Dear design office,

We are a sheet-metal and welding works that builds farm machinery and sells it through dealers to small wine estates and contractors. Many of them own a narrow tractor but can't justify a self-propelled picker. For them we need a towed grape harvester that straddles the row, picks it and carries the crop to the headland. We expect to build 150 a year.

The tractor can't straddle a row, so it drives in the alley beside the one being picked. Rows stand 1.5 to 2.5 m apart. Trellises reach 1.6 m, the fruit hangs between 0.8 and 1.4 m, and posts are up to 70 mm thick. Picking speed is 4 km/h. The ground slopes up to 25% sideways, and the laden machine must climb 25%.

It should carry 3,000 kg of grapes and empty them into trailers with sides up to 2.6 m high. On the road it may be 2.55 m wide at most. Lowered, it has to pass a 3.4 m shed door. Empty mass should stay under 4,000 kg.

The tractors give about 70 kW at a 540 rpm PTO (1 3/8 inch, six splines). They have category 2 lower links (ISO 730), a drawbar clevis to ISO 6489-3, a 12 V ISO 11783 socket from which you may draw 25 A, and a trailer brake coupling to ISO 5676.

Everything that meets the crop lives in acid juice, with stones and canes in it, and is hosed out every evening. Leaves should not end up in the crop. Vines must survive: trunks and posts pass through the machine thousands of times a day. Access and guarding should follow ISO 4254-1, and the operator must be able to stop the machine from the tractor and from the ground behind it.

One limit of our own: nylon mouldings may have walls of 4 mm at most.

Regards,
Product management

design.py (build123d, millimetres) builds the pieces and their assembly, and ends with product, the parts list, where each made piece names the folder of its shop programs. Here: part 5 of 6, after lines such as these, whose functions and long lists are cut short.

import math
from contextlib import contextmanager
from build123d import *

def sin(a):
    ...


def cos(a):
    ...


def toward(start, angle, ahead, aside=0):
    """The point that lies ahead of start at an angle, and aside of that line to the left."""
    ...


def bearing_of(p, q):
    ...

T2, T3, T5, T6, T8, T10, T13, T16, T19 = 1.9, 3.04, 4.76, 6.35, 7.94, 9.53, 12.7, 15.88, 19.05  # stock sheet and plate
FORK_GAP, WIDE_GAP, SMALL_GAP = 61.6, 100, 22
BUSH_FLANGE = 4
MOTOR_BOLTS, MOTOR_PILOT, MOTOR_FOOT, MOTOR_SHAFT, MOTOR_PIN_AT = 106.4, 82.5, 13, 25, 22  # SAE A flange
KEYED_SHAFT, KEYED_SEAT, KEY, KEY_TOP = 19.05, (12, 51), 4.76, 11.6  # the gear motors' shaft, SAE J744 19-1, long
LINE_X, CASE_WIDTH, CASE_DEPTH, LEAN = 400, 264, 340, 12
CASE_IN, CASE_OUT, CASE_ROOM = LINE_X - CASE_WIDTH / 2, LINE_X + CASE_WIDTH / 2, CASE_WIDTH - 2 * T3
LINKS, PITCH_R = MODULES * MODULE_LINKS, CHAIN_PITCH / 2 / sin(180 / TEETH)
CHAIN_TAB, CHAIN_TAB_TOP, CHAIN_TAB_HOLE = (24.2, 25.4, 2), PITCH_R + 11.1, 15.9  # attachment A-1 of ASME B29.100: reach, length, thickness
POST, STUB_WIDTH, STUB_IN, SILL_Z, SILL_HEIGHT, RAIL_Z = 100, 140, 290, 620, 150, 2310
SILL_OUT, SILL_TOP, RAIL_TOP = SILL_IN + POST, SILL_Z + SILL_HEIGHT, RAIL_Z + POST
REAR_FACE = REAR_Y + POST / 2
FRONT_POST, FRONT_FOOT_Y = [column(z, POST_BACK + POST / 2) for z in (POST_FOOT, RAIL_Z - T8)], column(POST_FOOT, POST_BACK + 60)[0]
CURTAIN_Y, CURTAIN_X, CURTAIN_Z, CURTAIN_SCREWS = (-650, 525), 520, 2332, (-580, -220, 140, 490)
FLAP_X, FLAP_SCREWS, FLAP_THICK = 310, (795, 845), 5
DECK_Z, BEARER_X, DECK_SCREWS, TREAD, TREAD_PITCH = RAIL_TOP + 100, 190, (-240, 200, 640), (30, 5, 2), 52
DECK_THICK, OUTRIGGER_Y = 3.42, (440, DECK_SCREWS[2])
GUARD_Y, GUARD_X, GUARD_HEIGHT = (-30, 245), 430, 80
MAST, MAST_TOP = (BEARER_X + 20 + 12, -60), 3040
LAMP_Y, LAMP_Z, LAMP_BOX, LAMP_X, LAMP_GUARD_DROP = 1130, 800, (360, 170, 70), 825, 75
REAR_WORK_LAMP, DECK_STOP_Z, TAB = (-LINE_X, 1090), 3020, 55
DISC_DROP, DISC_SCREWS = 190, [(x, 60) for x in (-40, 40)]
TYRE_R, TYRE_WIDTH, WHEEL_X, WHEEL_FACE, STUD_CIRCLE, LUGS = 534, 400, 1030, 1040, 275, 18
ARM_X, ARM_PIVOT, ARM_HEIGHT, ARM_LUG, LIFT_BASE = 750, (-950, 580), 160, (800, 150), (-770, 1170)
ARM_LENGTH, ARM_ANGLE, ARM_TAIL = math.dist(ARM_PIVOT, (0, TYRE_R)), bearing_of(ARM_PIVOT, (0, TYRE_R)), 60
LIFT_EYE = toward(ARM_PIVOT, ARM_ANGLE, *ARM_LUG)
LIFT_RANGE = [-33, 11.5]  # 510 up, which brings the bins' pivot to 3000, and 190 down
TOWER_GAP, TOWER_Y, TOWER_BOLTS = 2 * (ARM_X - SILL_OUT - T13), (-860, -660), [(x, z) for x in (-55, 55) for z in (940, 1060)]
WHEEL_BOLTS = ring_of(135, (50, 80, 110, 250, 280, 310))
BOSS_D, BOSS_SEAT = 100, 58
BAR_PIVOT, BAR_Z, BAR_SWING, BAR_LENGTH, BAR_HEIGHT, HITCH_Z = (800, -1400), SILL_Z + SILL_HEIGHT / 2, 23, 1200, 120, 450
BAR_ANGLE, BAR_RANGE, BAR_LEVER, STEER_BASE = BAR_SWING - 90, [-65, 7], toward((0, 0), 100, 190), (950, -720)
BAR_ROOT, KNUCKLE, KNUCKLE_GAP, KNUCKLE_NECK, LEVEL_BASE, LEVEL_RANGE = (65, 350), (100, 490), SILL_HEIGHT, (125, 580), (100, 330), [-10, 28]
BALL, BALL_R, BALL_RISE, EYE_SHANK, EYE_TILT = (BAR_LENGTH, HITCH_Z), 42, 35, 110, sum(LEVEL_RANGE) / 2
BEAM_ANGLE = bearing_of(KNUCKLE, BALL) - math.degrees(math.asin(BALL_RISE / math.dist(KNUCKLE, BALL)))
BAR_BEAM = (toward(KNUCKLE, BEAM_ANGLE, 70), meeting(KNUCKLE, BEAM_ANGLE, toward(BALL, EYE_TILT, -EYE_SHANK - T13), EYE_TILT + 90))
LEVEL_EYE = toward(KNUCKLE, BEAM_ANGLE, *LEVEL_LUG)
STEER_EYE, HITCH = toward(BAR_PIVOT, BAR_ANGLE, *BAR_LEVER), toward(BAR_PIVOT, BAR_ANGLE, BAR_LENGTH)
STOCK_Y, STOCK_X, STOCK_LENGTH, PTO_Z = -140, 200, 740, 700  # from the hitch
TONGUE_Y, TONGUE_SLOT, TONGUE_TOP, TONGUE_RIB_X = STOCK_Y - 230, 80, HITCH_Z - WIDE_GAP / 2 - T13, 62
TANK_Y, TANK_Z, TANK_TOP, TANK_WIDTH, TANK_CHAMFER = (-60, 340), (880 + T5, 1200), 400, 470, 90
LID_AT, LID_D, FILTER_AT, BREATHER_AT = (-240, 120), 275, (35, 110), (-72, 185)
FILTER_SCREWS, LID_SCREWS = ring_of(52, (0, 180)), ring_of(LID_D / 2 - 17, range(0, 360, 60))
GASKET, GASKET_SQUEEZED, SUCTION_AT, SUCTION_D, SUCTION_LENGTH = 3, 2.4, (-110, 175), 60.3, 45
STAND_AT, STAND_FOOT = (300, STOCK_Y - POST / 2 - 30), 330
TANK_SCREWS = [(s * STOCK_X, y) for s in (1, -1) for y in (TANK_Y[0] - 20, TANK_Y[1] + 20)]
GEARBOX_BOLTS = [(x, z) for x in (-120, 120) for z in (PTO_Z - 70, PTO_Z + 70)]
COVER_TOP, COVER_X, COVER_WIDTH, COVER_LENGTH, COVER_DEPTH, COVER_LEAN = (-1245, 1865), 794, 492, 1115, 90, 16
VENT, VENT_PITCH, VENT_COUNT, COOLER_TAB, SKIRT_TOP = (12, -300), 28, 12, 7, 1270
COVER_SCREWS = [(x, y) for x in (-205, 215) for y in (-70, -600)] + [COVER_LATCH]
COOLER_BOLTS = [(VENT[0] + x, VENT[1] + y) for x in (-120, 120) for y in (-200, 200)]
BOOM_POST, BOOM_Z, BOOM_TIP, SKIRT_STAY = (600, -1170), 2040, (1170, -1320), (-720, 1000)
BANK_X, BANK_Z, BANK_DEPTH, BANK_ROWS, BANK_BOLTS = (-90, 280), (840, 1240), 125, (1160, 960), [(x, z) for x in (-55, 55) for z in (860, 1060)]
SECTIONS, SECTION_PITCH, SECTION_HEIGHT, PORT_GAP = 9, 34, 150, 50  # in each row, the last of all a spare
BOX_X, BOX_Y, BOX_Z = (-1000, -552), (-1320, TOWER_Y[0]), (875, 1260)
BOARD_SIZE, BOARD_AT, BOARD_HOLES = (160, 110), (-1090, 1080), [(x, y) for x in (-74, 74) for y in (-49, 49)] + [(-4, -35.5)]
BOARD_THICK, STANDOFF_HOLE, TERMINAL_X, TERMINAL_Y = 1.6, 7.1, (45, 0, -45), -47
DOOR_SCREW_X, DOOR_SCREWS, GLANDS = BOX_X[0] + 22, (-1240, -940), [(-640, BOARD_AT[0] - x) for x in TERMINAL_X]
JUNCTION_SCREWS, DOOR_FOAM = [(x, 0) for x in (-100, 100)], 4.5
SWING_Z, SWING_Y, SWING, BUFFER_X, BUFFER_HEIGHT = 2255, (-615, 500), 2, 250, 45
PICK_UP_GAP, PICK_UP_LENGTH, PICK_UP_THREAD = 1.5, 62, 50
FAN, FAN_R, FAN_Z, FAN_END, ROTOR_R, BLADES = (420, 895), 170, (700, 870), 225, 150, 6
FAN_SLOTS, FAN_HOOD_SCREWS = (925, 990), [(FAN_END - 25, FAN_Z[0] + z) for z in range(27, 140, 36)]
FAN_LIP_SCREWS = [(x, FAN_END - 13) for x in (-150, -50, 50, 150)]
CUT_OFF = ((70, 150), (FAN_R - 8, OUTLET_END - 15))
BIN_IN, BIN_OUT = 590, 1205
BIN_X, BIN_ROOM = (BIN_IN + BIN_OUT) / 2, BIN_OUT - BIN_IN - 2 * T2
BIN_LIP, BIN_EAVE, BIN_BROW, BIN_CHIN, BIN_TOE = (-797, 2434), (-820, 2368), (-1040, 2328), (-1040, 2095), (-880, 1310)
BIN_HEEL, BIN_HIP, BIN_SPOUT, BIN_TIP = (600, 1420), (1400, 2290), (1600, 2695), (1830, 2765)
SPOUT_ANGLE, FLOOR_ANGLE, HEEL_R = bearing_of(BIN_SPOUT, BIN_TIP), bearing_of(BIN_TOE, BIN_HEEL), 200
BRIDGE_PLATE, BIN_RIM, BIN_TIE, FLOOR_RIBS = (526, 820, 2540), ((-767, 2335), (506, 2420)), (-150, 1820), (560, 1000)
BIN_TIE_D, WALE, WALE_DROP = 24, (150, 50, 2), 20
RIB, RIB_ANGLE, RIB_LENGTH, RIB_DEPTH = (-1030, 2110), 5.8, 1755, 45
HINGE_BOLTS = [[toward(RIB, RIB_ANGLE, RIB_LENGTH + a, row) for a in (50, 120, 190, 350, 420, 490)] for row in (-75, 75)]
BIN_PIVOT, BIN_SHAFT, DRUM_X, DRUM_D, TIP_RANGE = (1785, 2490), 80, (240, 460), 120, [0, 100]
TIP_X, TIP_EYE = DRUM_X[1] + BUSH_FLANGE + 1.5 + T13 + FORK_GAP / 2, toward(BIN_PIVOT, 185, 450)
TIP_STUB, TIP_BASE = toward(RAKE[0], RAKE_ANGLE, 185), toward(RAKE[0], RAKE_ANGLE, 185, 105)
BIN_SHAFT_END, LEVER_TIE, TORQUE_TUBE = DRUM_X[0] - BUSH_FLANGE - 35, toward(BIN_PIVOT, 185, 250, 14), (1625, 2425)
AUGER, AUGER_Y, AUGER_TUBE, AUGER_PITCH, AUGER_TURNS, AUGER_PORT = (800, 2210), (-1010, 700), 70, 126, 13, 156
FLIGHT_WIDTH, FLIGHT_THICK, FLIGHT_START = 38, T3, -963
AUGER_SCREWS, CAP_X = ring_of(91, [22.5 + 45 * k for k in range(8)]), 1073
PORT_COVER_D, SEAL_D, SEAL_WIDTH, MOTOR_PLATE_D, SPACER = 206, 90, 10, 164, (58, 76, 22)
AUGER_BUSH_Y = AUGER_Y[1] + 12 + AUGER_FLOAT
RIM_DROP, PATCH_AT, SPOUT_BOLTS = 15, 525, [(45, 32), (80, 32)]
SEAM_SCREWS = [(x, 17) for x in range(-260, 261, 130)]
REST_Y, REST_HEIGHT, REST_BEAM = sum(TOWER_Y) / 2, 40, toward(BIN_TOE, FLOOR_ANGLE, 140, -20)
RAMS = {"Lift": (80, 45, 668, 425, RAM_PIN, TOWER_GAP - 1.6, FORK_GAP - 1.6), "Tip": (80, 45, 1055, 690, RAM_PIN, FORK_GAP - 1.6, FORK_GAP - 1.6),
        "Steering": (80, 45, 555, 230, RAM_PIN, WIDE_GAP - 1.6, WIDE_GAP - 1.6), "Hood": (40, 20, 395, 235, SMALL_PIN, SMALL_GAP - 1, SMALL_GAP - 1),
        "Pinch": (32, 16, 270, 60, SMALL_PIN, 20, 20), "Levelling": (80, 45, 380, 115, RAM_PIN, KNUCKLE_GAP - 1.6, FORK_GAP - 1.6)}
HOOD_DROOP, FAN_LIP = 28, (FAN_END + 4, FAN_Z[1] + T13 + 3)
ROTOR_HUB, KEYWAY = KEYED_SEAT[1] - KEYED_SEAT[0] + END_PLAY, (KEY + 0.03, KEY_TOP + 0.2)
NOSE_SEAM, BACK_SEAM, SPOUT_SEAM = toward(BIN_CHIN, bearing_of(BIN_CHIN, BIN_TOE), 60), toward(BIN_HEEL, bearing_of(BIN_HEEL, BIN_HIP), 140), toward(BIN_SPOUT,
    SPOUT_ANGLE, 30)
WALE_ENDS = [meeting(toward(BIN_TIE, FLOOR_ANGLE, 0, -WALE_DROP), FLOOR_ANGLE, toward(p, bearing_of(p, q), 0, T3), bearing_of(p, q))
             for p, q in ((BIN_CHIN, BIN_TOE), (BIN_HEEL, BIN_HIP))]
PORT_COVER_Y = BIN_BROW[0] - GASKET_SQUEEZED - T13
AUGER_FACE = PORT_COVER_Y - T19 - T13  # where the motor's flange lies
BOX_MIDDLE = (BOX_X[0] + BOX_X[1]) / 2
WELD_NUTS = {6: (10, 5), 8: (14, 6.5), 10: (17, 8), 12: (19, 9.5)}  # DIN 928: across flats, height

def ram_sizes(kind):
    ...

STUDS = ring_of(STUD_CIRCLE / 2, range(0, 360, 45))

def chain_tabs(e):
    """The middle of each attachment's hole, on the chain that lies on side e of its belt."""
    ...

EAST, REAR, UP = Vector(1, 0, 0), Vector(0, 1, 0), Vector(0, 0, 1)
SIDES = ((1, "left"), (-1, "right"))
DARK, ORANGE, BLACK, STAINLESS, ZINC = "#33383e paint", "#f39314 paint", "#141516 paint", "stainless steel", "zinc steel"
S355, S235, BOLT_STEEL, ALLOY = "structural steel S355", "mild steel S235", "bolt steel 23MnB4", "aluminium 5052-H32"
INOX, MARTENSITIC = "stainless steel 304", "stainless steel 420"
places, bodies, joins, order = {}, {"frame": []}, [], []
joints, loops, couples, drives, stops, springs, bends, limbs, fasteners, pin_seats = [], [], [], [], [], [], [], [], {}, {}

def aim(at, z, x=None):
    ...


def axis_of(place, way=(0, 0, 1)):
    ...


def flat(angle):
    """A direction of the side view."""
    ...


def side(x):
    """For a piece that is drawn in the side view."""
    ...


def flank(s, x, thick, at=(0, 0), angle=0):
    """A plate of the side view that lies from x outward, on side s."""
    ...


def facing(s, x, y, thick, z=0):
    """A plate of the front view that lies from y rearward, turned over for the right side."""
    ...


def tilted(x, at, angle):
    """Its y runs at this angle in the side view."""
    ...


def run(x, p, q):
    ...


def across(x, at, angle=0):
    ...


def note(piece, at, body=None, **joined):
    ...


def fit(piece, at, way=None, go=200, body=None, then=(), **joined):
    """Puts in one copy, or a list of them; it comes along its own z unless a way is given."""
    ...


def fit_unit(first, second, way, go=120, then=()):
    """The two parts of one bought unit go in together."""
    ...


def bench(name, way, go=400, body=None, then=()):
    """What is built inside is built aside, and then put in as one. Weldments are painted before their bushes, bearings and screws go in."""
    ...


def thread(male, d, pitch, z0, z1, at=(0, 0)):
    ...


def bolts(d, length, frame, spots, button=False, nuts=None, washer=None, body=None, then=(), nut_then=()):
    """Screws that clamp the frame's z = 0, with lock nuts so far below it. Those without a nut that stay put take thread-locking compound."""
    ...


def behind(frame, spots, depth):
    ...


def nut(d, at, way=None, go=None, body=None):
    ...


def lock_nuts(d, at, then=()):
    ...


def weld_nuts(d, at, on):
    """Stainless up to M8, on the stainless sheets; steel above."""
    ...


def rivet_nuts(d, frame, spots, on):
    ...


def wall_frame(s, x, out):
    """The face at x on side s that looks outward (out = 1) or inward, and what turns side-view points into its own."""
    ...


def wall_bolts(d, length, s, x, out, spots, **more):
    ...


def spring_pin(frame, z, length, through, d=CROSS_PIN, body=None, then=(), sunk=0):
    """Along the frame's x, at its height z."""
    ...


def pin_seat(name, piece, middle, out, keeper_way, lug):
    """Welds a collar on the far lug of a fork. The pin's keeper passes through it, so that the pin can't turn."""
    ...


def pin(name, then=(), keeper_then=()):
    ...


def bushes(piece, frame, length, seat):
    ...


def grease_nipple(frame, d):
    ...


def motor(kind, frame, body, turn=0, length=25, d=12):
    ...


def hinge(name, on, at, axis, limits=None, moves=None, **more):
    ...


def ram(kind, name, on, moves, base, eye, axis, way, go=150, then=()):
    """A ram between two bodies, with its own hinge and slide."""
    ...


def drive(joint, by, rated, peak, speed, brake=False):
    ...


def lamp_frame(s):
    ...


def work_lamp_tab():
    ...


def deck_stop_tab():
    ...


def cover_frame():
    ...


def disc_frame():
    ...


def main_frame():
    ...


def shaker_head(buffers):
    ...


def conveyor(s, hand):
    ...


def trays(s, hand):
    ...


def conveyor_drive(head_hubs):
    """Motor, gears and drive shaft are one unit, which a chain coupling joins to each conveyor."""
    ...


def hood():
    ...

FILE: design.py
def fan(s, hand):
    centre, body, top = Pos(s * FAN[0], FAN[1], 0), f"{hand} fan", FAN_Z[1] + T13
    with bench(f"{hand} fan housing", REAR, 600):
        floor = fit("Fan floor", centre * Pos(0, 0, FAN_Z[0]))
        fit("Inlet skirt", [flank(s, x, T3, (FAN[1], FAN_Z[0])) for x in (CASE_IN - 2 - T3, CASE_OUT + 2)], -UP, weld=floor)
        wrap = fit("Fan wrap", centre * Pos(0, 0, FAN_Z[0] + T3), weld=floor)
        lid = fit("Fan top", centre * Pos(0, 0, FAN_Z[1]), weld=wrap)
        fit("Fan bracket", facing(s, FAN[0], REAR_FACE, T6), -REAR, weld=[floor, lid])
        seat = centre * Pos(0, 0, top - KEYED_SEAT[0]) * Rot(0, 0, 90) * Rot(180, 0, 0)
        with bench(f"{hand} rotor", -UP, 4, body, [REAR * 400]):
            boss_name = fit("Rotor hub", seat)
            plate_name = fit("Rotor disc", seat * Pos(0, 0, 26), weld=boss_name)
            fit("Rotor blade", [seat * Rot(0, 0, 360 * k / BLADES) * Pos(0, T3 / 2, 26 + T5) * Rot(90, 0, 0) for k in range(BLADES)], -UP, weld=plate_name)
        by = motor("Gear motor", centre * Pos(0, 0, top) * Rot(0, 0, 180), body, -90, d=10)
        fit("Rotor washer", seat * Pos(0, 0, ROTOR_HUB), body=body)
        bolts(6, 16, seat * Pos(0, 0, ROTOR_HUB + T3), [(0, 0)], button=True, body=body, then=[-UP * 130])
        screws = [(FAN[1] + y, z) for y, z in FAN_HOOD_SCREWS]
        for e in (1, -1):
            frame, own = wall_frame(s, FAN[0] + e * FAN_R, e)
            rivet_nuts(6, frame, own(screws), wrap)
        with bench(f"{hand} fan hood", REAR, 120):
            cowl = fit("Fan hood", tilted(s * FAN[0], (FAN[1] + FAN_LIP[0], FAN_LIP[1]), -HOOD_DROOP))
            fit("Fan hood lip", centre * Pos(0, 0, top), -REAR, weld=cowl)
            sole = fit("Outlet floor", centre * Pos(0, 0, FAN_Z[0]), -UP, weld=cowl)
            nose, heel = (Vector(-s * x, y, FAN_Z[0] + T3) for x, y in CUT_OFF)
            fit("Cut off", centre * aim(nose, (heel - nose).cross(UP), heel - nose) * Pos(0, 0, -T3 / 2), -REAR, weld=sole)
        bolts(6, 12, centre * Pos(0, 0, top + T3), FAN_LIP_SCREWS, button=True)
        fit("Fan flap", flank(s, FAN[0] - FAN_R - T2 - FLAP_THICK, FLAP_THICK, (FAN[1], 0)), -s * EAST, 20)
        for e, under, length in ((1, T2, 20), (-1, T2 + FLAP_THICK, 25)):
            face = FAN[0] + e * (FAN_R + under + T3)
            fit("Fan strip", flank(s, face - T3 * (e > 0), T3, (FAN[1], 0)), s * e * EAST, 20)
            wall_bolts(6, length, s, face, e, screws, button=True)
    bolts(8, 16, aim((s * LINE_X, REAR_FACE + T6, 0), REAR, UP), [(z, 0) for z in FAN_SLOTS], washer="Washer")
    hinge(body, "frame", (s * FAN[0], FAN[1], top), s * UP)
    drive(body, by, 47, 60, 12000)


def tunnel(s):
    fit("Curtain", flank(s, CURTAIN_X, 1.5), s * EAST, 5, then=[UP * 30])
    fit("Curtain strip", flank(s, CURTAIN_X + 1.5, T3), s * EAST)
    wall_bolts(8, 20, s, CURTAIN_X + 1.5 + T3, 1, [(y, CURTAIN_Z) for y in CURTAIN_SCREWS], button=True)
    for y in (FRONT_FOOT_Y + STUB_WIDTH / 2, REAR_FACE):
        fit("Tunnel flap", facing(s, 0, y, FLAP_THICK), REAR, 30)
        fit("Flap strip", facing(s, 0, y + FLAP_THICK, T3), REAR, 30, then=[-s * EAST * FLAP_X])
        bolts(8, 16, aim((s * FLAP_X, y + FLAP_THICK + T3, 0), REAR, UP), [(z, 0) for z in FLAP_SCREWS], then=[-s * EAST * FLAP_X])


def wheel(s, hand):
    x, out, arm = s * ARM_X, s * EAST, f"{hand} lift"
    axle = toward(ARM_PIVOT, ARM_ANGLE, ARM_LENGTH)
    with bench(f"{hand} trailing arm", -UP, 300, arm):
        beam = fit("Arm beam", run(x, toward(ARM_PIVOT, ARM_ANGLE, 70), axle))
        cheeks = [fit("Arm cheek", flank(s, at, T13, ARM_PIVOT, ARM_ANGLE), e * out, weld=beam) for at,
                  e in ((ARM_X - POST / 2 - T13, -1), (ARM_X + POST / 2, 1))]
        boss_name = fit("Arm boss", across(x, ARM_PIVOT, 180), weld=cheeks)
        fit("Arm cap", aim((x, *toward(axle, ARM_ANGLE, ARM_TAIL)), flat(ARM_ANGLE), flat(ARM_ANGLE + 90)), weld=beam)
        lugs = fit("Arm lug", [flank(s, at, T13, ARM_PIVOT, ARM_ANGLE) for at in (ARM_X - FORK_GAP / 2 - T13, ARM_X + FORK_GAP / 2)], UP, weld=beam)
        pin_seat(f"{hand} lift eye", "Fork pin", (x, *LIFT_EYE), out, UP, lugs[0])
        fit("Wheel motor plate", flank(s, ARM_X + POST / 2, T19, axle, ARM_ANGLE), out, weld=beam)
        bushes("Pivot bush", across(x, ARM_PIVOT), TOWER_GAP - 2 * BUSH_FLANGE - 1.6, boss_name)
        grease_nipple(across(x, ARM_PIVOT, 180), BOSS_D)
    pin(f"{hand} arm")
    by = ram("Lift", f"{hand} lift ram", "frame", arm, (x, *LIFT_BASE), (x, *LIFT_EYE), EAST, flat(5), 250)
    pin(f"{hand} lift base")
    pin(f"{hand} lift eye")
    hinge(arm, "frame", (x, *ARM_PIVOT), -EAST, [-LIFT_RANGE[1], -LIFT_RANGE[0]])
    drive(arm, by, 40000, 44000, 6, True)
    body, face = f"{hand} wheel", aim((s * WHEEL_FACE, *axle), out, UP)
    by = fit_unit(note("Wheel motor", aim((s * (ARM_X + POST / 2 + T19), *axle), out, flat(ARM_ANGLE)), arm), note("Wheel hub", face, body), out)
    bolts(16, 45, aim((s * (ARM_X + POST / 2), *axle), -out, flat(ARM_ANGLE)), WHEEL_BOLTS, body=arm, then=[flat(ARM_ANGLE) * 300])
    _, tyre = fit_unit(note("Rim", aim((s * WHEEL_X, *axle), out, UP), body), note("Tyre", aim((s * WHEEL_X, *axle), EAST, -UP), body), out, 300)
    nut(20, [face * Pos(*at, 10) for at in STUDS], body=body)
    hinge(body, arm, (s * WHEEL_X, *axle), EAST)
    drive(body, by, 3600, 4570, 210, True)
    return [body, tyre]


def auger(s, hand):
    body, x = f"{hand} auger", s * AUGER[0]
    cover_seat = facing(1, x, PORT_COVER_Y, T13, AUGER[1])

    def along(y):
        return aim((x, y, AUGER[1]), REAR, s * UP)
    with bench(body, -REAR, 1900):
        shaft = fit("Auger tube", along(AUGER_Y[0]), body=body)
        boss_name = fit("Auger hub", along(AUGER_FACE + 12), -REAR, 40, body, weld=shaft)
        flights = []
        for k in range(AUGER_TURNS):  # each is fillet-welded to the tube and butt-welded to the one before
            start = FLIGHT_START + k * AUGER_PITCH
            flights.append(fit("Auger flight", along(start), go=AUGER_Y[1] - start + 10, body=body, weld=[shaft, *flights[-1:]]))
        fit("Auger stub", along(AUGER_Y[1]), go=40, body=body, weld=shaft)
        fit("Port gasket", cover_seat * Pos(0, 0, -GASKET_SQUEEZED), go=60)
        with bench(f"{hand} port cover", -REAR, 60):
            cover = fit("Port cover", cover_seat)
            spacers = fit("Motor spacer", [cover_seat * Pos(0, 0, T13) * Rot(0, 0, turn) for turn in (0, 180)], go=20, weld=cover)
            fit("Auger motor plate", cover_seat * Pos(0, 0, T13 + T19), go=20, weld=spacers)  # on a mandrel through both bores
            fit("Auger seal", along(PORT_COVER_Y + T13 - SEAL_WIDTH), go=15, press=cover)
        by = motor("Orbital motor", aim((x, AUGER_FACE, AUGER[1]), -REAR, s * UP), body)
        spring_pin(along(AUGER_FACE), MOTOR_PIN_AT, AUGER_TUBE, [boss_name, by[1]], body=body)
    bolts(6, 25, cover_seat * Pos(0, 0, T13), AUGER_SCREWS, button=True)  # with thread sealant
    hinge(body, f"{hand} bin", (x, AUGER_FACE, AUGER[1]), -REAR)
    drive(body, by, 150, 200, 480)


def bolt_strips(s, x, way, wall):
    fit("Bolt strip", [flank(s, x, T13, toward(RIB, RIB_ANGLE, RIB_LENGTH, row), RIB_ANGLE) for row in (-75, 75)], way, weld=wall)


def wale(s, x, inward, sheets):
    """In the wall whose outside lies at x. Gives the tie's plate on it."""
    way = s * inward * EAST
    beam = fit("Bin wale", run(s * (x + inward * (T2 + WALE[1] / 2)), *WALE_ENDS), way, weld=sheets)
    return fit("Tie plate", aim((s * (x + inward * (T2 + WALE[1])), *BIN_TIE), way), weld=beam)


def grape_bin(s, hand):
    middle, out, body = Pos(s * BIN_X, 0, 0), s * EAST, f"{hand} bin"
    with bench(body, out, 300, body):
        inner = fit("Inner bin wall", flank(s, BIN_IN, T2))
        bolt_strips(s, BIN_IN + T2, out, inner)
        strips = [fit(piece, middle, out, weld=inner) for piece in (f"{hand.title()} bin nose", "Bin floor", "Bin back", "Bin bridge")]
        weld_nuts(6, behind(aim((s * AUGER[0], BIN_BROW[0], AUGER[1]), -REAR, EAST), AUGER_SCREWS, T3), strips[0])
        rim = [toward(at, bearing_of(*BIN_RIM), 0, -20 - RIM_DROP) for at in BIN_RIM]
        fit("Bin rim", run(s * (BIN_IN + T2 + 20), *rim), out, weld=inner)
        doubler = wale(s, BIN_IN, 1, [inner, *strips[1:3]])
        bin_tie = fit("Bin tie", aim((s * BIN_IN, *BIN_TIE), out), weld=[inner, doubler])  # ground flush, where the chute's apron brushes
        for piece, at in (("Rest beam", REST_BEAM), *[("Floor rib", toward(BIN_TOE, FLOOR_ANGLE, along, -20)) for along in FLOOR_RIBS]):
            fit(piece, across(s * BIN_X - BIN_ROOM / 2, at, FLOOR_ANGLE), -UP, weld=strips[1])
        cap = fit("Inspection cap", facing(1, s * CAP_X, BIN_BROW[0] - T3, T3, AUGER[1]), weld=strips[0])
        fit("Cap boss", facing(1, s * CAP_X, BIN_BROW[0] - T3 - T5, T5, AUGER[1]), weld=cap)
        fit("Bin handle", facing(1, s * BIN_X, BRIDGE_PLATE[1] - 25, 0, BRIDGE_PLATE[2]), UP, weld=strips[3])
        hanger = fit("Auger hanger", facing(1, s * AUGER[0], AUGER_BUSH_Y + 8, T8), -UP, weld=strips[3])
        with bench(f"{hand} outer bin wall", out):
            outer = fit("Outer bin wall", flank(s, BIN_OUT - T2, T2), weld=strips)
            bolt_strips(s, BIN_OUT - T2 - T13, -out, outer)
            fit("Bin rib", aim((s * BIN_OUT, *RIB), out, -s * flat(RIB_ANGLE + 90)), weld=outer)
            joins.append([wale(s, BIN_OUT, -1, [outer, *strips[1:3]]), bin_tie, "weld"])
            fit("Tie plate", aim((s * BIN_OUT, *BIN_TIE), out), weld=[outer, bin_tie])
            fit("Bin patch", flank(s, BIN_OUT, T5, toward(BIN_TOE, FLOOR_ANGLE, PATCH_AT), FLOOR_ANGLE), out, weld=outer)
        joins.extend([[strips[0], strips[1], "weld"], [strips[1], strips[2], "weld"]])
        seam = tilted(s * BIN_X, SPOUT_SEAM, SPOUT_ANGLE)
        fit("Seam strip", seam * Rot(0, 180, 0), weld=strips[2])
        fit("Spout lip", seam * Rot(0, 180, 0), flat(SPOUT_ANGLE))
        bolts(6, 12, seam * Pos(0, 0, T2), SEAM_SCREWS, button=True, nuts=T2 + T3)
        for x, e in ((BIN_IN, -1), (BIN_OUT, 1)):
            wall_bolts(6, 12, s, x, e, [toward(BIN_SPOUT, SPOUT_ANGLE, *at) for at in SPOUT_BOLTS], button=True, nuts=2 * T2)
        fit("Auger bush", aim((s * AUGER[0], AUGER_BUSH_Y, AUGER[1]), REAR), -REAR, 50, then=[-REAR * 400], press=hanger)
        with bench(f"{hand} cradle", flat(-40), 700):
            shaft = fit("Hinge shaft", aim((s * BIN_SHAFT_END, *BIN_PIVOT), out, REAR))
            fit("Shaft plug", aim((s * BIN_SHAFT_END, *BIN_PIVOT), out), -out, 20, weld=shaft)
            inner = fit("Hinge plate", flank(s, BIN_IN - T10, T10), -out, 400, weld=shaft)
            webs = [fit("Cradle plate", middle, out, weld=inner), fit("Torque tube", aim((s * BIN_IN, *TORQUE_TUBE), out, REAR), weld=inner)]
            outer = fit("Hinge plate", flank(s, BIN_OUT, T10), out, weld=[shaft, *webs])
            fit("Shaft cap", aim((s * (BIN_OUT + T10 + 8), *BIN_PIVOT), out, flat(RIB_ANGLE)), weld=shaft)
            fit("Hinge rib", aim((s * (BIN_OUT + T10), *toward(RIB, RIB_ANGLE, RIB_LENGTH + 5)), out, -s * flat(RIB_ANGLE + 90)), weld=outer)
            tie = fit("Lever tie", aim((s * (BIN_IN - T10), *LEVER_TIE), -out, flat(5)), weld=inner)
            lug = fit("Tip lever", flank(s, TIP_X + FORK_GAP / 2, T13), -out, 400, weld=[shaft, tie])
            pin_seat(f"{hand} tip eye", "Fork pin", (s * TIP_X, *TIP_EYE), -out, flat(95), lug)
            spacer = fit("Lever spacer", aim((s * (TIP_X + FORK_GAP / 2), *LEVER_TIE), -out, flat(5)), weld=lug)
            fit("Tip lever", flank(s, TIP_X - FORK_GAP / 2 - T13, T13), -out, 400, weld=[shaft, spacer])
        for x, e in ((BIN_IN - T10, -1), (BIN_OUT + T10, 1)):
            wall_bolts(10, 25, s, x, e, sum(HINGE_BOLTS, []), button=True)
        auger(s, hand)
    seat = aim((s * BIN_SHAFT_END, *BIN_PIVOT), out, REAR)
    spring_pin(seat, 18, 100, [shaft, fit("Shaft collar", seat, -out, 50, body)], body=body)
    by = ram("Tip", f"{hand} tip ram", "frame", body, (s * TIP_X, *TIP_BASE), (s * TIP_X, *TIP_EYE), EAST, flat(128), 95, [UP * 1300])
    pin(f"{hand} tip base", [-out * 200])
    pin(f"{hand} tip eye", [-out * 200])
    hinge(body, "frame", (s * BIN_X, *BIN_PIVOT), -EAST, TIP_RANGE)
    drive(body, by, 33000, 36000, 7, True)
    bends.extend([f"Chute apron-{(3 - s) // 2}", name] for name in (f"Inner bin wall-{(3 - s) // 2}", bin_tie))


def on_tab(piece, seat):
    fit(piece, seat, go=30)
    lock_nuts(8, seat * Pos(0, 0, -T3) * Rot(180, 0, 0))


def stop_button(seat, then=()):
    fit("Stop button", seat, go=50)
    fit("Button nut", seat * Pos(0, 0, -T3) * Rot(180, 0, 0), go=45, then=then)


def fittings(mast):
    for s in (1, -1):
        fit("Hose guard", Pos(s * GUARD_X, 0, 0), go=60)
        bolts(8, 20, Pos(s * LINE_X, 0, RAIL_TOP + T2), [(0, GUARD_Y[0] - 15), (0, GUARD_Y[1] + 15)], button=True)
        on_tab("Rear lamp", lamp_frame(s) * Pos(0, 90))
        stop_button(lamp_frame(s) * Pos(0, -40), [-REAR * 60, s * EAST * 400])
        fit("Side reflector", aim((s * (LAMP_X + LAMP_BOX[0] / 2 + T3), LAMP_Y - LAMP_BOX[2] / 2, LAMP_Z), s * EAST, REAR), go=20,
            glue=f"Lamp bracket end-{(3 - s) // 2}")
    on_tab("Work lamp", work_lamp_tab() * Pos(0, TAB, T3))
    stop_button(deck_stop_tab() * Pos(0, TAB, T3))
    seat = Pos(0, SWING_Y[0], RAIL_TOP)
    fit("Junction box", seat, go=110)
    bolts(6, 12, seat * Pos(0, 0, 5), JUNCTION_SCREWS, button=True, then=[UP * 100])
    fit("Deck", Pos(0, 0, DECK_Z), go=100, then=[REAR * 620])
    bolts(8, 20, Pos(0, 0, DECK_Z + DECK_THICK), [(s * BEARER_X, y) for s in (1, -1) for y in DECK_SCREWS], button=True)
    fit("Beacon", Pos(*MAST, MAST_TOP), go=60, clamp=mast)
    fit("Speed disc", disc_frame(), go=30)
    bolts(6, 12, disc_frame() * Pos(0, 0, T2), DISC_SCREWS, button=True, nuts=T2 + T3)


def black_box():
    seat = aim((BOX_X[1], *BOARD_AT), -EAST, -REAR)
    with bench("black box", -EAST, 500):
        shell = fit("Box shell", Pos(BOX_MIDDLE, 0, 0))
        floor = fit("Box floor", Pos(0, 0, BOX_Z[0]), -UP, weld=shell)
        back = fit("Box back", facing(1, 0, BOX_Y[1] - T3, T3), REAR, weld=[shell, floor])
        end = fit("Box end", side(BOX_X[1] - T3), weld=[shell, floor, back])
        for z, e, sheet in ((BOX_Z[1], 1, shell), (BOX_Z[0], -1, floor)):
            rivet_nuts(6, aim((DOOR_SCREW_X, 0, z), e * UP, e * EAST), [(0, y) for y in DOOR_SCREWS], sheet)
        fit("Standoff", [seat * Pos(*at) for at in BOARD_HOLES], EAST, 20, press=end)
        fit("Control board", seat * Pos(0, 0, 12), go=450)
        fit("Board screw", [seat * Pos(*at, 12 + BOARD_THICK) for at in BOARD_HOLES], go=10)
        fit("Cable gland", [aim((*at, BOX_Z[0]), -UP, EAST) for at in GLANDS], go=30)
        fit("Gland nut", [Pos(*at, BOX_Z[0] + T3) for at in GLANDS], go=20)
    bolts(10, 20, facing(1, -ARM_X, BOX_Y[1] - T3, 0), TOWER_BOLTS, washer="Sealing washer")
    with bench("box door", -EAST, 60):
        door = fit("Box door", aim((BOX_X[0] - T2, sum(BOX_Y) / 2, sum(BOX_Z) / 2), -EAST, UP))
        fit("Door pull", aim((BOX_X[0] - T2, BOX_Y[1] - 45, BOX_Z[0] + 70), -REAR, UP), -EAST, weld=door)
        fit("Door gasket", side(BOX_X[0]), go=60, glue=door)
    for z, e in ((BOX_Z[1] + T2, 1), (BOX_Z[0] - T2, -1)):
        bolts(6, 16, aim((DOOR_SCREW_X, 0, z), e * UP, e * EAST), [(0, y) for y in DOOR_SCREWS], button=True)


def drawbar():
    """The root steers on an upright pivot. The beam pitches in the root's knuckle, so that the machine stays level while its wheels lift it."""
    def spot(at):
        return (view * Pos(0, *at)).position
    plan = Pos(*BAR_PIVOT, 0) * Rot(0, 0, BAR_ANGLE)
    view, ahead, left = plan * Rot(0, 0, -90), axis_of(plan, (1, 0, 0)), axis_of(plan, (0, 1, 0))
    boss_length, pivot, knuckle = SILL_HEIGHT - 2 * BUSH_FLANGE - 1.6, plan * Pos(0, 0, BAR_Z) * Rot(0, 0, 135), view * across(0, KNUCKLE, 180)
    with bench("drawbar", ahead, 200, "drawbar"):
        root = fit("Drawbar root", view * aim((0, BAR_ROOT[0], BAR_Z), REAR, UP))
        fit("Post cap", view * aim((0, BAR_ROOT[1], BAR_Z), REAR, EAST), weld=root)
        cheeks = [fit("Drawbar cheek", plan * Pos(0, 0, z), e * UP, weld=root) for z, e in ((BAR_Z + WIDE_GAP / 2, 1), (BAR_Z - WIDE_GAP / 2 - T13, -1))]
        pin_seat("steering eye", "Long fork pin", (*STEER_EYE, BAR_Z), UP, EAST, cheeks[1])
        boss_name = fit("Drawbar boss", pivot, weld=cheeks)
        web = fit("Knuckle web", view * facing(1, 0, KNUCKLE_NECK[0] + 8, T13), -UP, weld=cheeks[1])
        plates = [fit("Knuckle plate", view * flank(s, KNUCKLE_GAP / 2, T13), -s * left, weld=[root, cheeks[1], web]) for s in (1, -1)]
        pin_seat("knuckle", "Drawbar pin", spot(KNUCKLE), left, ahead, plates[0])
        pin_seat("levelling base", "Knuckle pin", spot(LEVEL_BASE), left, ahead, plates[0])
        bushes("Pivot bush", pivot, boss_length, boss_name)
        grease_nipple(pivot, BOSS_D)
    pin("drawbar")
    by = ram("Steering", "steering ram", "frame", "drawbar", (*STEER_BASE, BAR_Z), (*STEER_EYE, BAR_Z), UP, EAST)
    pin("steering base")
    pin("steering eye")
    hinge("drawbar", "frame", (*BAR_PIVOT, BAR_Z), UP, BAR_RANGE)
    drive("drawbar", by, 9500, 10400, 15, True)
    with bench("drawbar beam", ahead, 320, "levelling"):
        beam = fit("Drawbar beam", view * run(0, *BAR_BEAM))
        cheeks = [fit("Arm cheek", view * flank(s, POST / 2, T13, KNUCKLE, BEAM_ANGLE), -s * left, weld=beam) for s in (1, -1)]
        boss_name = fit("Drawbar boss", knuckle, weld=cheeks)
        lugs = fit("Levelling lug", [view * flank(s, FORK_GAP / 2, T13, KNUCKLE, BEAM_ANGLE) for s in (1, -1)], -UP, weld=beam)
        pin_seat("levelling eye", "Fork pin", spot(LEVEL_EYE), left, ahead, lugs[0])
        end = fit("Drawbar end", view * aim((0, *BAR_BEAM[1]), flat(EYE_TILT), EAST), weld=beam)
        fit_unit(note("Towing eye", view * aim((0, *BALL), flat(EYE_TILT + 90), flat(EYE_TILT)), weld=end),
                 note("Towing ball", Pos(*HITCH, HITCH_Z), "pump unit"), ahead)
        bushes("Pivot bush", knuckle, boss_length, boss_name)
        grease_nipple(knuckle, BOSS_D)
    pin("knuckle")
    by = ram("Levelling", "levelling ram", "drawbar", "levelling", spot(LEVEL_BASE), spot(LEVEL_EYE), left, -UP)
    pin("levelling base")
    pin("levelling eye")
    hinge("levelling", "drawbar", spot(KNUCKLE), left, LEVEL_RANGE)
    drive("levelling", by, 9500, 10400, 6, True)  # pulling, on its shortest arm


def cooler_and_valves():
    seat = facing(1, ARM_X, TOWER_Y[0], 0)
    fit("Valve bank", seat, EAST, 450)
    bolts(10, 25, seat * Pos(0, 0, 12), BANK_BOLTS)
    fit("Oil cooler", cover_frame() * Pos(*VENT, -T2 - T10), EAST, 450)
    bolts(8, 16, cover_frame() * Pos(0, 0, -T2 - T10 - COOLER_TAB) * Rot(0, 180, 0), [(-x, y) for x, y in COOLER_BOLTS])
    with bench("cooler cover", -REAR, 700):
        cover = fit("Cooler cover", cover_frame())
        fit("Cover skirt", side(COVER_X + COVER_WIDTH / 2), weld=cover)
    bolts(8, 20, cover_frame(), COVER_SCREWS, button=True)
    wall_bolts(8, 20, 1, COVER_X + COVER_WIDTH / 2 + T2, 1, [SKIRT_STAY], button=True)


def pump_unit():
    here, face, top = Pos(*HITCH, 0), STOCK_Y + 30, TANK_Z[1]
    with bench("pump unit", -REAR, 300, "pump unit"):
        beam = fit("Headstock beam", here * across(-STOCK_LENGTH / 2, (STOCK_Y, HITCH_Z)))
        jaws = [fit("Hitch jaw", here * Pos(0, 0, z), e * UP, weld=beam) for z, e in ((HITCH_Z + WIDE_GAP / 2, 1), (HITCH_Z - WIDE_GAP / 2 - T13, -1))]
        pin_seat("hitch", "Long fork pin", (*HITCH, HITCH_Z), UP, REAR, jaws[1])
        tongue = fit("Hitch tongue", here * Pos(0, 0, TONGUE_TOP - T19), -UP, weld=jaws[1])
        fit("Tongue rib", [here * flank(s, TONGUE_RIB_X, T10) for s in (1, -1)], -REAR, weld=[tongue, beam])
        uprights, links, bearers = [], [], {}
        for s in (1, -1):
            end = here * aim((s * STOCK_LENGTH / 2, STOCK_Y, HITCH_Z), s * EAST, UP)
            cap = fit("Headstock cap", end, weld=beam)
            links.append(fit("Link pin", end * Pos(0, 0, T13), go=30, weld=cap))
            uprights.append(fit("Headstock upright", here * Pos(s * STOCK_X, STOCK_Y, HITCH_Z + WIDE_GAP / 2), weld=beam))
            sleeve = here * aim((s * STAND_AT[0], STAND_AT[1], HITCH_Z - POST / 2), UP, -REAR)
            weld_nuts(12, sleeve * aim((30, 0, POST / 2), EAST, UP), fit("Stand sleeve", sleeve, -REAR, weld=beam))
            bearers[s] = fit("Tank bearer", here * run(s * STOCK_X, (STOCK_Y - 30, TANK_Z[0] - T5 - 30), (0, TANK_Z[0] - T5 - 30)), UP, weld=uprights[-1])
        plate_name = fit("Gearbox plate", here * facing(1, 0, face, T10), REAR, weld=uprights)
        fit("Top link lug", [here * flank(s, 26, T10) for s in (1, -1)], -REAR, weld=plate_name)
        for s in (1, -1):
            rivet_nuts(10, here * Pos(0, 0, TANK_Z[0] - T5), [at for at in TANK_SCREWS if at[0] * s > 0], bearers[s])
            stand = here * Pos(s * STAND_AT[0], STAND_AT[1] + 1, STAND_FOOT)
            with bench(f"parking leg {s}", -UP, 620):
                foot = fit("Stand foot", stand)
                fit("Stand leg", stand * aim((0, 0, T10), UP, -REAR), weld=foot)
            # The screw passes through the leg's near wall, and its tip presses the far wall against the sleeve
            bolts(12, 70, stand * aim((0, 21 - 70, HITCH_Z - STAND_FOOT), -REAR), [(0, 0)])
        seat = here * aim((0, face + T10, PTO_Z), REAR, EAST)
        _, stub = fit_unit(note("Pump gearbox", seat), note("PTO stub", seat, "pto"), REAR)
        bolts(12, 25, here * facing(1, 0, face, 0), GEARBOX_BOLTS)
        fit("PTO shaft", seat, -REAR, 100, "pto", clamp=stub)
        with bench("tank", UP, 100):
            floor = fit("Tank floor", here * Pos(0, 0, TANK_Z[0]))
            fit("Tank foot", [here * Pos(s * STOCK_X, 0, TANK_Z[0] - T5) for s in (1, -1)], -UP, weld=floor)
            shell = fit("Tank shell", here, weld=floor)
            ends = [fit("Tank end", here * facing(1, 0, y, T3), e * REAR, weld=[floor, shell]) for y, e in ((TANK_Y[0], -1), (TANK_Y[1] - T3, 1))]
            fit("Tank cowl", here * tilted(0, (TANK_Y[1], top - T3), -25), REAR, weld=ends[1])
            fit("Breather boss", here * Pos(*BREATHER_AT, top), weld=shell)
            fit("Suction stub", here * aim((*SUCTION_AT, TANK_Z[0]), -UP), weld=floor)
            fit("Tank ring", here * Pos(*LID_AT, top), weld=shell)
            fit("Filter pad", here * Pos(*FILTER_AT, top), weld=shell)
            fit("Tank gasket", here * Pos(*LID_AT, top + T13), go=30)
            lid = here * Pos(*LID_AT, top + T13 + GASKET_SQUEEZED)
            with bench("tank cover", UP, 30):
                cover = fit("Tank cover", lid)
                fit("Tank cover boss", lid * Pos(0, 0, T5), weld=cover)
            bolts(6, 16, lid * Pos(0, 0, T5), LID_SCREWS, button=True)
            fit("Return filter", here * Pos(*FILTER_AT, top + T13))
            fit("Breather", here * Pos(*BREATHER_AT, top + T13), go=15)
            bolts(6, 20, here * Pos(*FILTER_AT, top + T13 + 10), FILTER_SCREWS, button=True)
        bolts(10, 25, here * Pos(0, 0, TANK_Z[0]), TANK_SCREWS)
    pin("hitch")
    joints.append({"name": "hitch", "type": "ball", "on": "levelling", "moves": "pump unit", "at": [*HITCH, HITCH_Z], "axis": [0, 0, 1],
                   "range": {"tilt": [-25, 25], "lean": [-22, 30], "turn": [-52, 98]}, "holds_by": "load"})
    hinge("pto", "pump unit", (HITCH[0], HITCH[1] + face, PTO_Z), REAR)
    return links


def lay_out():
    mast, buffers = main_frame()
    shaker_head(buffers)
    conveyor_drive([conveyor(s, hand) for s, hand in SIDES])
    for s, hand in SIDES[::-1]:
        trays(s, hand)
    hood()
    for s, hand in SIDES:
        tunnel(s)
        fan(s, hand)
    fittings(mast)
    wheels = [wheel(s, hand) for s, hand in SIDES]
    for s, hand in SIDES:
        grape_bin(s, hand)
    black_box()
    drawbar()
    cooler_and_valves()
    return wheels, pump_unit()


def copies(piece, shape=None):
    if shape is None:
        _, make, sizes = fasteners[piece]
        shape = make(*sizes)
    return [at * shape for at in places[piece]]


def parents_first(tree, body="frame"):
    return [later for joint in tree if joint["on"] == body for later in (joint, *parents_first(tree, joint["moves"]))]


def made(material, finish, *names):
    return {name: {"folder": name.lower().replace(" ", "_"), "material": material, "finish": finish} for name in names}


def bought(title, finish, grams, *threads, material=S235):
    return {"bought": title, "finish": finish, "material": material, "grams": grams, **({"threads": list(threads)} if threads else {})}


def ram_pieces(kind, barrel_grams, rod_grams):
    bore, d, _, stroke = RAMS[kind][:4]
    title = f"double-acting hydraulic cylinder {bore}/{d} x {stroke}, 250 bar, with maintenance-free eyes, holding valve"
    title += " and position sensor" * (kind in ("Steering", "Levelling", "Lift", "Tip"))
    return {f"{kind} ram barrel": bought(title, DARK, barrel_grams), f"{kind} ram rod": bought(title, "chrome", rod_grams)}


def pair(title, first, second):
    return {name: bought(title, *rest) for name, *rest in (first, second)}

def chain_piece(e, hand):
    start, end = CHAIN_TAB[2], CHAIN_TAB[2] + WELD_NUTS[6][1]
    nuts = [{**thread(False, 6, 1, 0, 0), "from": list((at * Pos(0, 0, -start)).position), "to": list((at * Pos(0, 0, -end)).position)} for at in chain_tabs(e)]
    return bought(f"stainless conveyor chain ISO 1275 C210A (C2050), {LINKS} links with joining link, every sixth with a {hand} attachment A-1 and nut M6",
                  "#4a4a4c steel", 12000, *nuts, material=INOX)


def both(joint, value):
    return {f"{hand} {joint}": value for _, hand in SIDES}


def raised(lift):
    drop = ARM_LENGTH * (sin(ARM_ANGLE) - sin(ARM_ANGLE - lift))
    pitch = math.degrees(math.asin((KNUCKLE[1] - HITCH_Z + drop) / math.dist(KNUCKLE, BALL))) + bearing_of(KNUCKLE, BALL)
    return {**both("lift", lift), "levelling": round(pitch, 1), "hitch.lean": round(pitch * cos(BAR_SWING), 1), "hitch.tilt": round(-pitch * sin(BAR_SWING), 1)}


STUD = thread(True, 8, 1.25, 0, -16)
# Cut and sawn metal edges are broken 0.2 to 0.5 by brushing, before welding and coating
PIECES = {
    **made(S355, DARK, "Left sill", "Right sill", "Post foot", "Front post", "Post cap", "Rear post", "Top rail", "Cross member", "Front cross member",
           "Portal arch", "Raked arm", "Knee brace", "Curtain rail", "Deck bearer", "Deck outrigger", "Casing hanger", "Tower plate", "Tower web",
           "Tower shelf", "Tower bulkhead", "Tower stay", "Tower cap", "Tower gusset", "Swing lug", "Drum base", "Drum saddle", "Hinge drum", "Ram stub",
           "Ram lug", "Drawbar bracket", "Steering lug", "Steering web", "Large pin collar", "Pin collar"),
    **made(S235, DARK, "Lamp arm", "Lamp bracket", "Ladder stile", "Ladder rung", "Ladder stay", "Disc hanger", "Hose rail", "Chute tab", "Wash riser",
           "Hand rail", "Rail foot", "Rail post", "Cross rail", "Knee rail", "Beacon mast", "Boom post", "Hose boom", "Hose hanger", "Cooler web",
           "Cooler frame", "Skirt stay", "Hose guard", "Curtain strip", "Flap strip"),
    **made(S355, DARK, "Arm beam", "Arm boss", "Arm cheek", "Arm lug", "Wheel motor plate", "Drawbar boss", "Drawbar cheek", "Drawbar root", "Knuckle plate",
           "Knuckle web", "Levelling lug", "Drawbar beam", "Drawbar end", "Headstock beam", "Headstock cap", "Link pin", "Headstock upright", "Tank bearer",
           "Hitch jaw", "Gearbox plate", "Top link lug", "Stand sleeve", "Stand leg", "Stand foot"),
    **made(S355, DARK, "Head roof", "Head hanger", "Swing boss", "Rear swing boss", "Head leg", "Leg foot", "Lower bar", "Upright shaft", "Upper journal", "Lower journal",
           "Rod arm", "Lever", "Lever hub", "Pinch post", "Connecting rod", "Bearing keeper", "Drive bridge", "Drive bar", "Drive bar end", "Head tie",
           "Head tie end", "Drive motor plate", "Hood ram lug"),
    **made(S235, DARK, "Fan top", "Fan floor", "Inlet skirt", "Fan wrap", "Fan bracket", "Fan hood", "Fan hood lip", "Rotor disc", "Rotor blade", "Rotor hub"),
    **made(S355, DARK, "Hinge plate", "Hinge rib", "Cradle plate", "Hinge shaft", "Shaft collar", "Tip lever", "Lever tie", "Lever spacer", "Torque tube",
           "Shaft cap", "Shaft plug"),
    **made(S355, DARK, "Foot plug", "Arm cap", "Hitch tongue", "Tongue rib", "Head spine", "Head beam", "Spine cap", "Motor stool", "Flywheel",
           "Flywheel muff", "Big end cover", "Drive shaft arm"),
    **made(S235, DARK, "Lamp bracket end", "Lamp guard", "Lamp tab", "Button tab", "Outlet floor", "Cut off"),
    **made(INOX, STAINLESS, "Apron bar", "Apron strip", "Outer lid cheek", "Fan strip", "Rotor washer", "Bin patch"),
    **made("alloy steel 42CrMo4", ZINC, "Arm pin", "Drawbar pin", "Tower pin", "Knuckle pin", "Fork pin", "Long fork pin", "Hood pin"),
    **made("alloy steel 42CrMo4", "blackened steel", "Crankshaft", "Eccentric", "Gear wheel", "Pinion"),
    **made(S235, ORANGE, "Tank shell", "Tank end", "Tank floor", "Tank foot", "Tank cowl", "Breather boss", "Suction stub", "Tank ring", "Filter pad", "Hood",
           "Hood handle", "Front panel", "Cooler cover", "Cover skirt"),
    **made(INOX, STAINLESS, "Column wall", "Inner trough wall", "Outer trough wall", "Inner head plate", "Outer head plate", "Casing ledge", "Corner ledge",
           "Short ledge", "Head bearing pad", "Tail bearing pad", "Jack lug", "Jack anvil", "Hanger pad", "Stay pad", "Column front", "Window frame",
           "Column band", "Column eye", "Column back", "Head back", "Chute", "Chute ledge", "Chute stay", "Prow", "Prow rib", "Prow stay", "Prow cap",
           "Small pin collar", "Vent flap", "Tray rail", "Gutter end", "Casing tie", "Sprocket", "Sprocket hub", "Head boss", "Panel pad", "Divider",
           "Divider rib", "Tail strip", "Tail shaft", "Lid", "Lid cheek", "Hood bar", "Hood lug", "Tank cover", "Tank cover boss"),
    **made(INOX, STAINLESS, "Outer bin wall", "Inner bin wall", "Left bin nose", "Right bin nose", "Bin floor", "Bin back", "Seam strip", "Bin bridge",
           "Bin rim", "Bin wale", "Floor rib", "Rest beam", "Bin tie", "Tie plate", "Bin handle", "Bin rib", "Inspection cap", "Cap boss", "Bolt strip",
           "Auger hanger", "Auger tube", "Auger flight", "Auger hub", "Auger stub", "Auger motor plate", "Motor spacer", "Port cover"),
    **made(INOX, DARK, "Spout lip", "Ground guard", "Right ground guard", "Toe plate", "Toe skid", "Head doubler", "Tail shield", "Tail bumper"),
    **made(ALLOY, BLACK, "Box shell", "Box floor", "Box back", "Box end", "Box door", "Door pull"),
    **made(ALLOY, "aluminium", "Deck"),
    **made(ALLOY, "white paint", "Speed disc"),
    **made("acetal (POM)", "white plastic", "Inner corner guide", "Outer corner guide", "Corner liner", "Outer corner liner", "Liner", "Outer liner",
           "Wear rail", "Auger bush"),
    **made("fabric", "#ee9410 fabric", "Curtain"),
    **made("rubber NBR", "#3a3c3e rubber", "Tunnel flap", "Tail flap", "Chute apron", "Fan flap", "Lid lip"),
    **made("rubber NBR", "black rubber", "Tank gasket", "Port gasket"),
    **made("foam", "black foam", "Door gasket"),
    **made("acrylic", "clear", "Window pane"),
    **made(MARTENSITIC, STAINLESS, "Head shaft", "Drive shaft"),
    **made("PA6", "black plastic", "Bow rod", "Right bow rod"),
    **made("TPU", "black plastic", "Belt module"),
    **made("TPU", "#f0a878 plastic", "Left tray", "Right tray"),
    **made("FR4", "green", "Control board"),
    "Pale bow rod": {"folder": "bow_rod", "material": "PA6", "finish": "#e6cfa0 plastic"},
    "Pale right bow rod": {"folder": "right_bow_rod", "material": "PA6", "finish": "#e6cfa0 plastic"},
    **ram_pieces("Lift", 15500, 8500), **ram_pieces("Tip", 18000, 12500), **ram_pieces("Steering", 11500, 7000), **ram_pieces("Hood", 1700, 1000),
    **ram_pieces("Pinch", 1100, 500), **ram_pieces("Levelling", 10500, 4800),
    **pair("oval flange ball bearing unit, bore 30, sealed", ("Bearing housing", DARK, 700), ("Bearing insert", "steel", 310)),
    **pair("ball bearing 61914-2RS C3, 70 x 100 x 16", ("Big end outer ring", "steel", 200), ("Big end inner ring", "steel", 150)),
    **pair("orbital hydraulic motor 80 cm3, 150 N m, SAE A, cross-hole shaft", ("Orbital motor", DARK, 5200), ("Orbital motor shaft", "steel", 500)),
    **pair("hydraulic gear motor 19 cm3, 47 N m, 3000 rpm, SAE A, keyed shaft 19.05", ("Gear motor", "aluminium", 3400),
           ("Gear motor shaft", "steel", 500, thread(False, 6, 1, -KEYED_SEAT[1], 16 - KEYED_SEAT[1]))),
    "Coupling hub": bought("hub of chain coupling 4016, bore 30, cross-drilled", "steel", 420),
    "Coupling chain": bought("duplex roller chain 40-2, 16 links with joining link, for coupling 4016", "steel", 260),
    **pair("radial piston wheel motor 820 cm3, 350 bar, freewheeling, with service and parking brake and speed sensor",
           ("Wheel motor", DARK, 52000, *[thread(False, 16, 2, 0, 28, at) for at in WHEEL_BOLTS]),
           ("Wheel hub", ORANGE, 24000, *[thread(True, 20, 2.5, 36, 0, at) for at in STUDS])),
    "Rim": bought("wheel 400/70-20, tyre on rim 13 x 20, 8 holes on 275", ORANGE, 38000),
    "Tyre": bought("wheel 400/70-20, tyre on rim 13 x 20, 8 holes on 275", "#3c3b39 rubber", 72000, material="rubber NR"),
    **pair("weld-on ball towing eye, bore 30", ("Towing eye", DARK, 3200), ("Towing ball", "steel", 2000)),
    **pair("PTO step-up gearbox 1:3.8 with piston pump and triple gear pump",
           ("Pump gearbox", DARK, 58000, *[thread(False, 12, 1.75, 0, 22, (x, z - PTO_Z)) for x, z in GEARBOX_BOLTS]), ("PTO stub", "steel", 1200)),
    **pair("stainless strap hinge 250", ("Fixed hinge leaf", STAINLESS, 200), ("Moving hinge leaf", STAINLESS, 160)),
    "PTO shaft": bought("PTO shaft half with guard and clamp yoke, 1 3/8 inch six splines", "black plastic", 8000),
    "Chain": chain_piece(1, "right-hand"), "Right chain": chain_piece(-1, "left-hand"),
    "Module screw": bought("flanged button screw ISO 7380-2 M6 x 12, with locking patch", STAINLESS, 4, thread(True, 6, 1, 0, -12), material=INOX),
    "Pivot bush": bought("flanged bronze bush 50 x 58 x 45", "bronze", 320, material="phosphor bronze"),
    "Swing bush": bought("flanged bronze bush 30 x 36 x 22, graphite-plugged, self-lubricating", "bronze", 90, material="phosphor bronze"),
    "Drum bush": bought("flanged bronze bush 80 x 90 x 55", "bronze", 740, material="phosphor bronze"),
    "Small end bush": bought("flanged bronze bush 16 x 20 x 16, graphite-plugged, self-lubricating", "bronze", 28, material="phosphor bronze"),
    "Shoulder screw": bought("shoulder screw 16 x 20, M12, hexagon socket", "blackened steel", 84, thread(True, 12, 1.75, 0, -18),
                             material="alloy steel 42CrMo4"),
    "Rod screw": bought("shoulder screw 16 x 35, M12, hexagon socket, stainless", STAINLESS, 108, thread(True, 12, 1.75, 0, -18), material=INOX),
    "Disc springs": bought("two disc spring washers DIN 2093 A 31.5, free height 4.9, on a washer DIN 988 S 17 x 24", STAINLESS, 19, material=INOX),
    "Tray screw": bought("shoulder screw 10 x 25, M8, hexagon socket", STAINLESS, 30, thread(True, 8, 1.25, 0, -13), material=INOX),
    "Head bush": bought("flanged polymer bush 30 x 34 x 20, food grade", "white plastic", 8, material="acetal (POM)"),
    "Edge trim": bought("rubber edge trim for 6 mm plate", "black rubber", 60, material="rubber EPDM"),
    "Return filter": bought("tank-top return filter with filler cap", "#2f7fc4 plastic", 1600),
    "Breather": bought("tank breather M16", STAINLESS, 90, thread(True, 16, 2, 0, -10)),
    "Speed sensor": bought("inductive speed sensor M12 x 1, range 4, 12 V", STAINLESS, 40, thread(True, 12, 1, PICK_UP_THREAD, 0), material=INOX),
    "Sensor nut": bought("lock nut M12 x 1", STAINLESS, 4, thread(False, 12, 1, 0, 4), material=INOX),
    "Junction box": bought("sealed junction box, 9 sockets M12", "black plastic", 420, material="PA6"),
    "Grease nipple": bought("grease nipple DIN 71412 A M8", ZINC, 5, thread(True, 8, 1.25, 0, -6)),
    "Auger seal": bought("rotary shaft seal DIN 3760 A 70 x 90 x 10, food grade, stainless spring", "black rubber", 45, material="rubber NBR"),
    "Drain port": bought("weld ferrule DIN 32676 DN 100 with seal, blank cap and toggle clamp", STAINLESS, 1100, material=INOX),
    "Tilt sensor": bought("two-axis inclinometer 12 V, CAN, IP67", "black plastic", 120, material="PA6"),
    "Side reflector": bought("amber side reflector 40 x 90, self-adhesive", "#ff8a00 plastic", 22, material="acrylic"),
    "Valve bank": bought("proportional valve bank 12 V, CAN, 2 x 9 sections, with dump, relief, reducing, freewheel and brake valves", DARK, 62000),
    "Oil cooler": bought("oil cooler with fan 12 V 90 W", BLACK, 9500, material="aluminium 3003-H14"),
    "Rear lamp": bought("round LED rear lamp 12 V 3 W", "#c81e1e plastic", 300, STUD, material="PC"),
    "Work lamp": bought("LED work lamp 12 V 18 W", "black plastic", 450, STUD, material="aluminium A380"),
    "Row sensor": bought("ultrasonic row sensor 12 V, twin head", "#f39314 plastic", 400, STUD, material="PA6"),
    "Swing buffer": bought("rubber buffer 40 x 45, stud M8 x 10", "black rubber", 80, thread(True, 8, 1.25, 0, -10), material="rubber NR"),
    "Bin rest": bought("rubber buffer 100 x 40, stud M16 x 16", "black rubber", 560, thread(True, 16, 2, 0, -16), material="rubber NR"),
    "Stop button": bought("emergency stop button 22 mm, normally closed, 10 A, IP67", "#d21f1f plastic", 60, thread(True, 22, 1.5, 0, -20), material="PA6"),
    "Button nut": bought("lock nut M22 x 1.5", "black plastic", 4, thread(False, 22, 1.5, 0, 6), material="PA6"),
    "Beacon": bought("LED beacon 12 V 9 W with pole clamp, DIN 14620", "#ff8a00 plastic", 450, material="PC"),
    "Cable gland": bought("cable gland M25", "black plastic", 25, thread(True, 25, 1.5, 0, -12), material="PA6"),
    "Gland nut": bought("lock nut M25 x 1.5", "black plastic", 4, thread(False, 25, 1.5, 0, 5), material="PA6"),
    "Standoff": {"bought": "STANDOFF M4x12"},
    "Board screw": {"bought": "ISO7045 M4x6"},
}


# ---------------------------------------------------------------- hoses and wires
HOSE, PILOT, WIRE, LOOM, SLOT_X, LANE_PITCH, LANE_Y, LANE_Z, TWIN = 17, 11, 6, 12, 556, 20, -1060, 2385, Vector(8, 6, 6)
OVER_RAIL, BANK_Y, INLET_X, OVER_BANK = RAIL_TOP + 17, TOWER_Y[0] - BANK_DEPTH, ARM_X + BANK_X[1] - 33, 1290


def line(d, *way, finish="black rubber"):
    """A hose or wire through corners that it rounds. A body's name among them holds for the corners after it."""
    body, corners = "frame", []
    for item in way:
        if isinstance(item, str):
            body = item
        else:
            corners.append((body, Vector(item)))
    through = []
    for k, ((first, p), (second, q)) in enumerate(zip(corners, corners[1:])):
        ahead, ease = (q - p).normalized(), min(4.5 * max(d, 10), 0.45 * (q - p).length)
        through += [(first, p + ahead * ease * (k > 0), ahead), (second, q - ahead * ease * (k < len(corners) - 2), ahead)]
    return {"d": d, "finish": finish, "through": [[on, [round(v, 1) for v in at], [round(v, 3) for v in ahead]] for on, at, ahead in through]}


def port(piece, k, at, out, lead=60):
    """The last two corners of a line that ends on a copy, at a point of its own."""
    place = places[piece][k]
    return [(place * Pos(Vector(at) + Vector(out) * reach)).position for reach in (lead, 0)]


def motor_ports(kind, k):
    return [port(kind, k, (x, 58, 68), (0, 1, 0)) for x in (-15, 15)]


def ram_ports(kind, k):
    bore, _, _, _, floor, end, *_ = ram_sizes(kind)
    if kind == "Steering":
        return [port("Steering ram barrel", k, (62, 28, z), (0, 1, 0)) for z in (190, 215, 240)]
    if kind == "Levelling":
        return [port("Levelling ram barrel", k, (0, 85, z), (0, 1, 0)) for z in (190, 215, 240)]
    if bore > 50:
        return [port(f"{kind} ram barrel", k, (85, y, z), (1, 0, 0)) for y, z in ((-14, 215), (14, 215), (0, 245))]
    return [port(f"{kind} ram barrel", k, (0, bore / 2 + 5, z), (0, 1, 0)) for z in (floor + 40, end - 20)]


def from_bank(section, n):
    """From a port of one of the sections forward, and along the bank toward the left column."""
    row, k = divmod(section, SECTIONS)
    x, y, z = ARM_X + BANK_X[0] + (k + 0.5) * SECTION_PITCH, BANK_Y - 30 - HOSE * k, BANK_ROWS[row] + (-PORT_GAP / 2, PORT_GAP / 2, 0, -44, 44)[n]
    riser = SLOT_X - 10 + 18 * (n % 2) + 38 * (1 - row)
    return [(x, BANK_Y, z), (x, y, z), (riser, y, z), (riser, y, OVER_BANK)]


def circuit(section, way, ports, corners=4):
    """Two hoses side by side, which leave the bank by so many corners; as far as there are ports, a sensor's wire, a brake line and a drain line."""
    shifts = (-TWIN, TWIN, Vector(-8, 10, -8), Vector(-9, -9, 9), Vector(9, -10, -4))
    return [line(d, *from_bank(section, n)[:corners], *[p if isinstance(p, str) else Vector(p) + shift for p in way], *end)
            for n, (d, shift, end) in enumerate(zip((HOSE, HOSE, WIRE, PILOT, PILOT), shifts, ports))]


def lane(k, y):
    """Up the slot between the left column and the bin, and rearward in it as far as y."""
    rise, z = LANE_Y + LANE_PITCH * k, LANE_Z - LANE_PITCH * k
    return [(SLOT_X, rise, 1480), (SLOT_X, rise, z), (SLOT_X, y, z)]


def inboard(k, y):
    return [*lane(k, y), (SLOT_X, y, OVER_RAIL), (270, y, OVER_RAIL)]


def crossing(k):
    """Under both hose guards and the deck into the right slot."""
    y = 20 + 40 * (k - 5)
    return [*inboard(k, y), (250, y, RAIL_TOP - 18), (-250, y, RAIL_TOP - 18), (-270, y, OVER_RAIL), (-SLOT_X, y, OVER_RAIL),
            (-SLOT_X, y, 2100 + LANE_PITCH * k)]


def valve_circuits():
    lines = circuit(0, [*inboard(0, -580), (235, -580, 2600)], motor_ports("Orbital motor", 1))
    lines += circuit(1, [*inboard(1, -540), (235, -540, 2600), (120, -380, 2760), (90, -400, 2940), "hood ram barrel"], ram_ports("Hood", 0))
    lines += circuit(2, [*inboard(2, -420), (260, -400, 2330), "head", (100, -330, 2350), (0, -170, 2445), (0, 60, 2445)], motor_ports("Orbital motor", 0))
    for k, (s, hand) in enumerate(SIDES):
        lines += circuit(3 + k, [*inboard(3 + k, -340 + 60 * k), (250, -340 + 60 * k, 2290), f"{hand} pinch ram barrel", (s * 170, -320, 2280)],
                         ram_ports("Pinch", k))
    for k, (s, hand) in enumerate(SIDES):
        def rearward(n, y):
            way = lane(10 + n, y) if s > 0 else crossing(9 - n)
            return way if s > 0 else [*way, (-SLOT_X, y, way[-1][2])]
        auger_at, tip_at, fan_at, lift_at, wheel_at = (14, 15, 16, 9, 10) if s > 0 else (13, 12, 11, 5, 6)  # their sections
        x, in_rib, low = s * SLOT_X, s * (BIN_OUT + 24), [(570, -860, 980), (578, -600, 1060)]
        # The auger's hoses cross behind the bin at its hinge and run forward inside the outer wall's ribs, clear of the crop
        lines += circuit(auger_at, [*rearward(0, 740), (x, 740, 2450), (s * 310, 800, 2460), (s * 310, 1420, 2470), (s * 350, 1700, 2680), f"{hand} bin",
                                    (s * 600, 1700, 2610), (in_rib + s * 10, 1700, 2610), *[(in_rib, *toward(RIB, RIB_ANGLE, at)) for at in (2620, -110)],
                                    (s * 980, -1115, 2105), (s * 680, -1115, 2110)], motor_ports("Orbital motor", 2 + k))
        lines += circuit(tip_at, [*rearward(1, 690), (s * TIP_X, 700, 1980), f"{hand} tip ram barrel"], ram_ports("Tip", k))
        lines += circuit(fan_at, [*rearward(2, 600), (s * 480, 610, 2000), (s * 480, 610, 1150), (s * 450, 730, 1040)], motor_ports("Gear motor", k))
        lines += circuit(lift_at, [*(low if s > 0 else [*crossing(5), (x, 20, 1240)]), (s * 600, -540, 1230), f"{hand} lift ram barrel", (s * 720, -480, 1220)],
                         ram_ports("Lift", k), 3 + k)
        hub_ports = [port("Wheel motor", k, (*toward((0, 0), s * a, 155), 18), (cos(a), s * sin(a), 0), 55) for a in (35, 20, 8, -5, -18)]
        supply = [(p[0], p[1], p[2] - 45) for p in low] if s > 0 else [*crossing(6), (x, 60, 1190), (-600, -560, 1150)]
        lines += circuit(wheel_at, [*supply, (s * 672, -520, 860), f"{hand} lift", (s * 668, -330, 780), (s * 668, 60, 760), (s * 780, 170, 700)], hub_ports,
                         3 + k)
    knuckle = [(*toward(BAR_PIVOT, BAR_ANGLE, ahead, 135), z) for ahead, z in ((120, 810), (150, 610), (290, 480))]
    lines += circuit(8, [(905, -1200, 1000), (880, -1300, 850), "drawbar", *knuckle, "levelling ram barrel"], ram_ports("Levelling", 0), 2)
    return lines + circuit(7, [(950, -1165, 900), "steering ram barrel"], ram_ports("Steering", 0), 2)
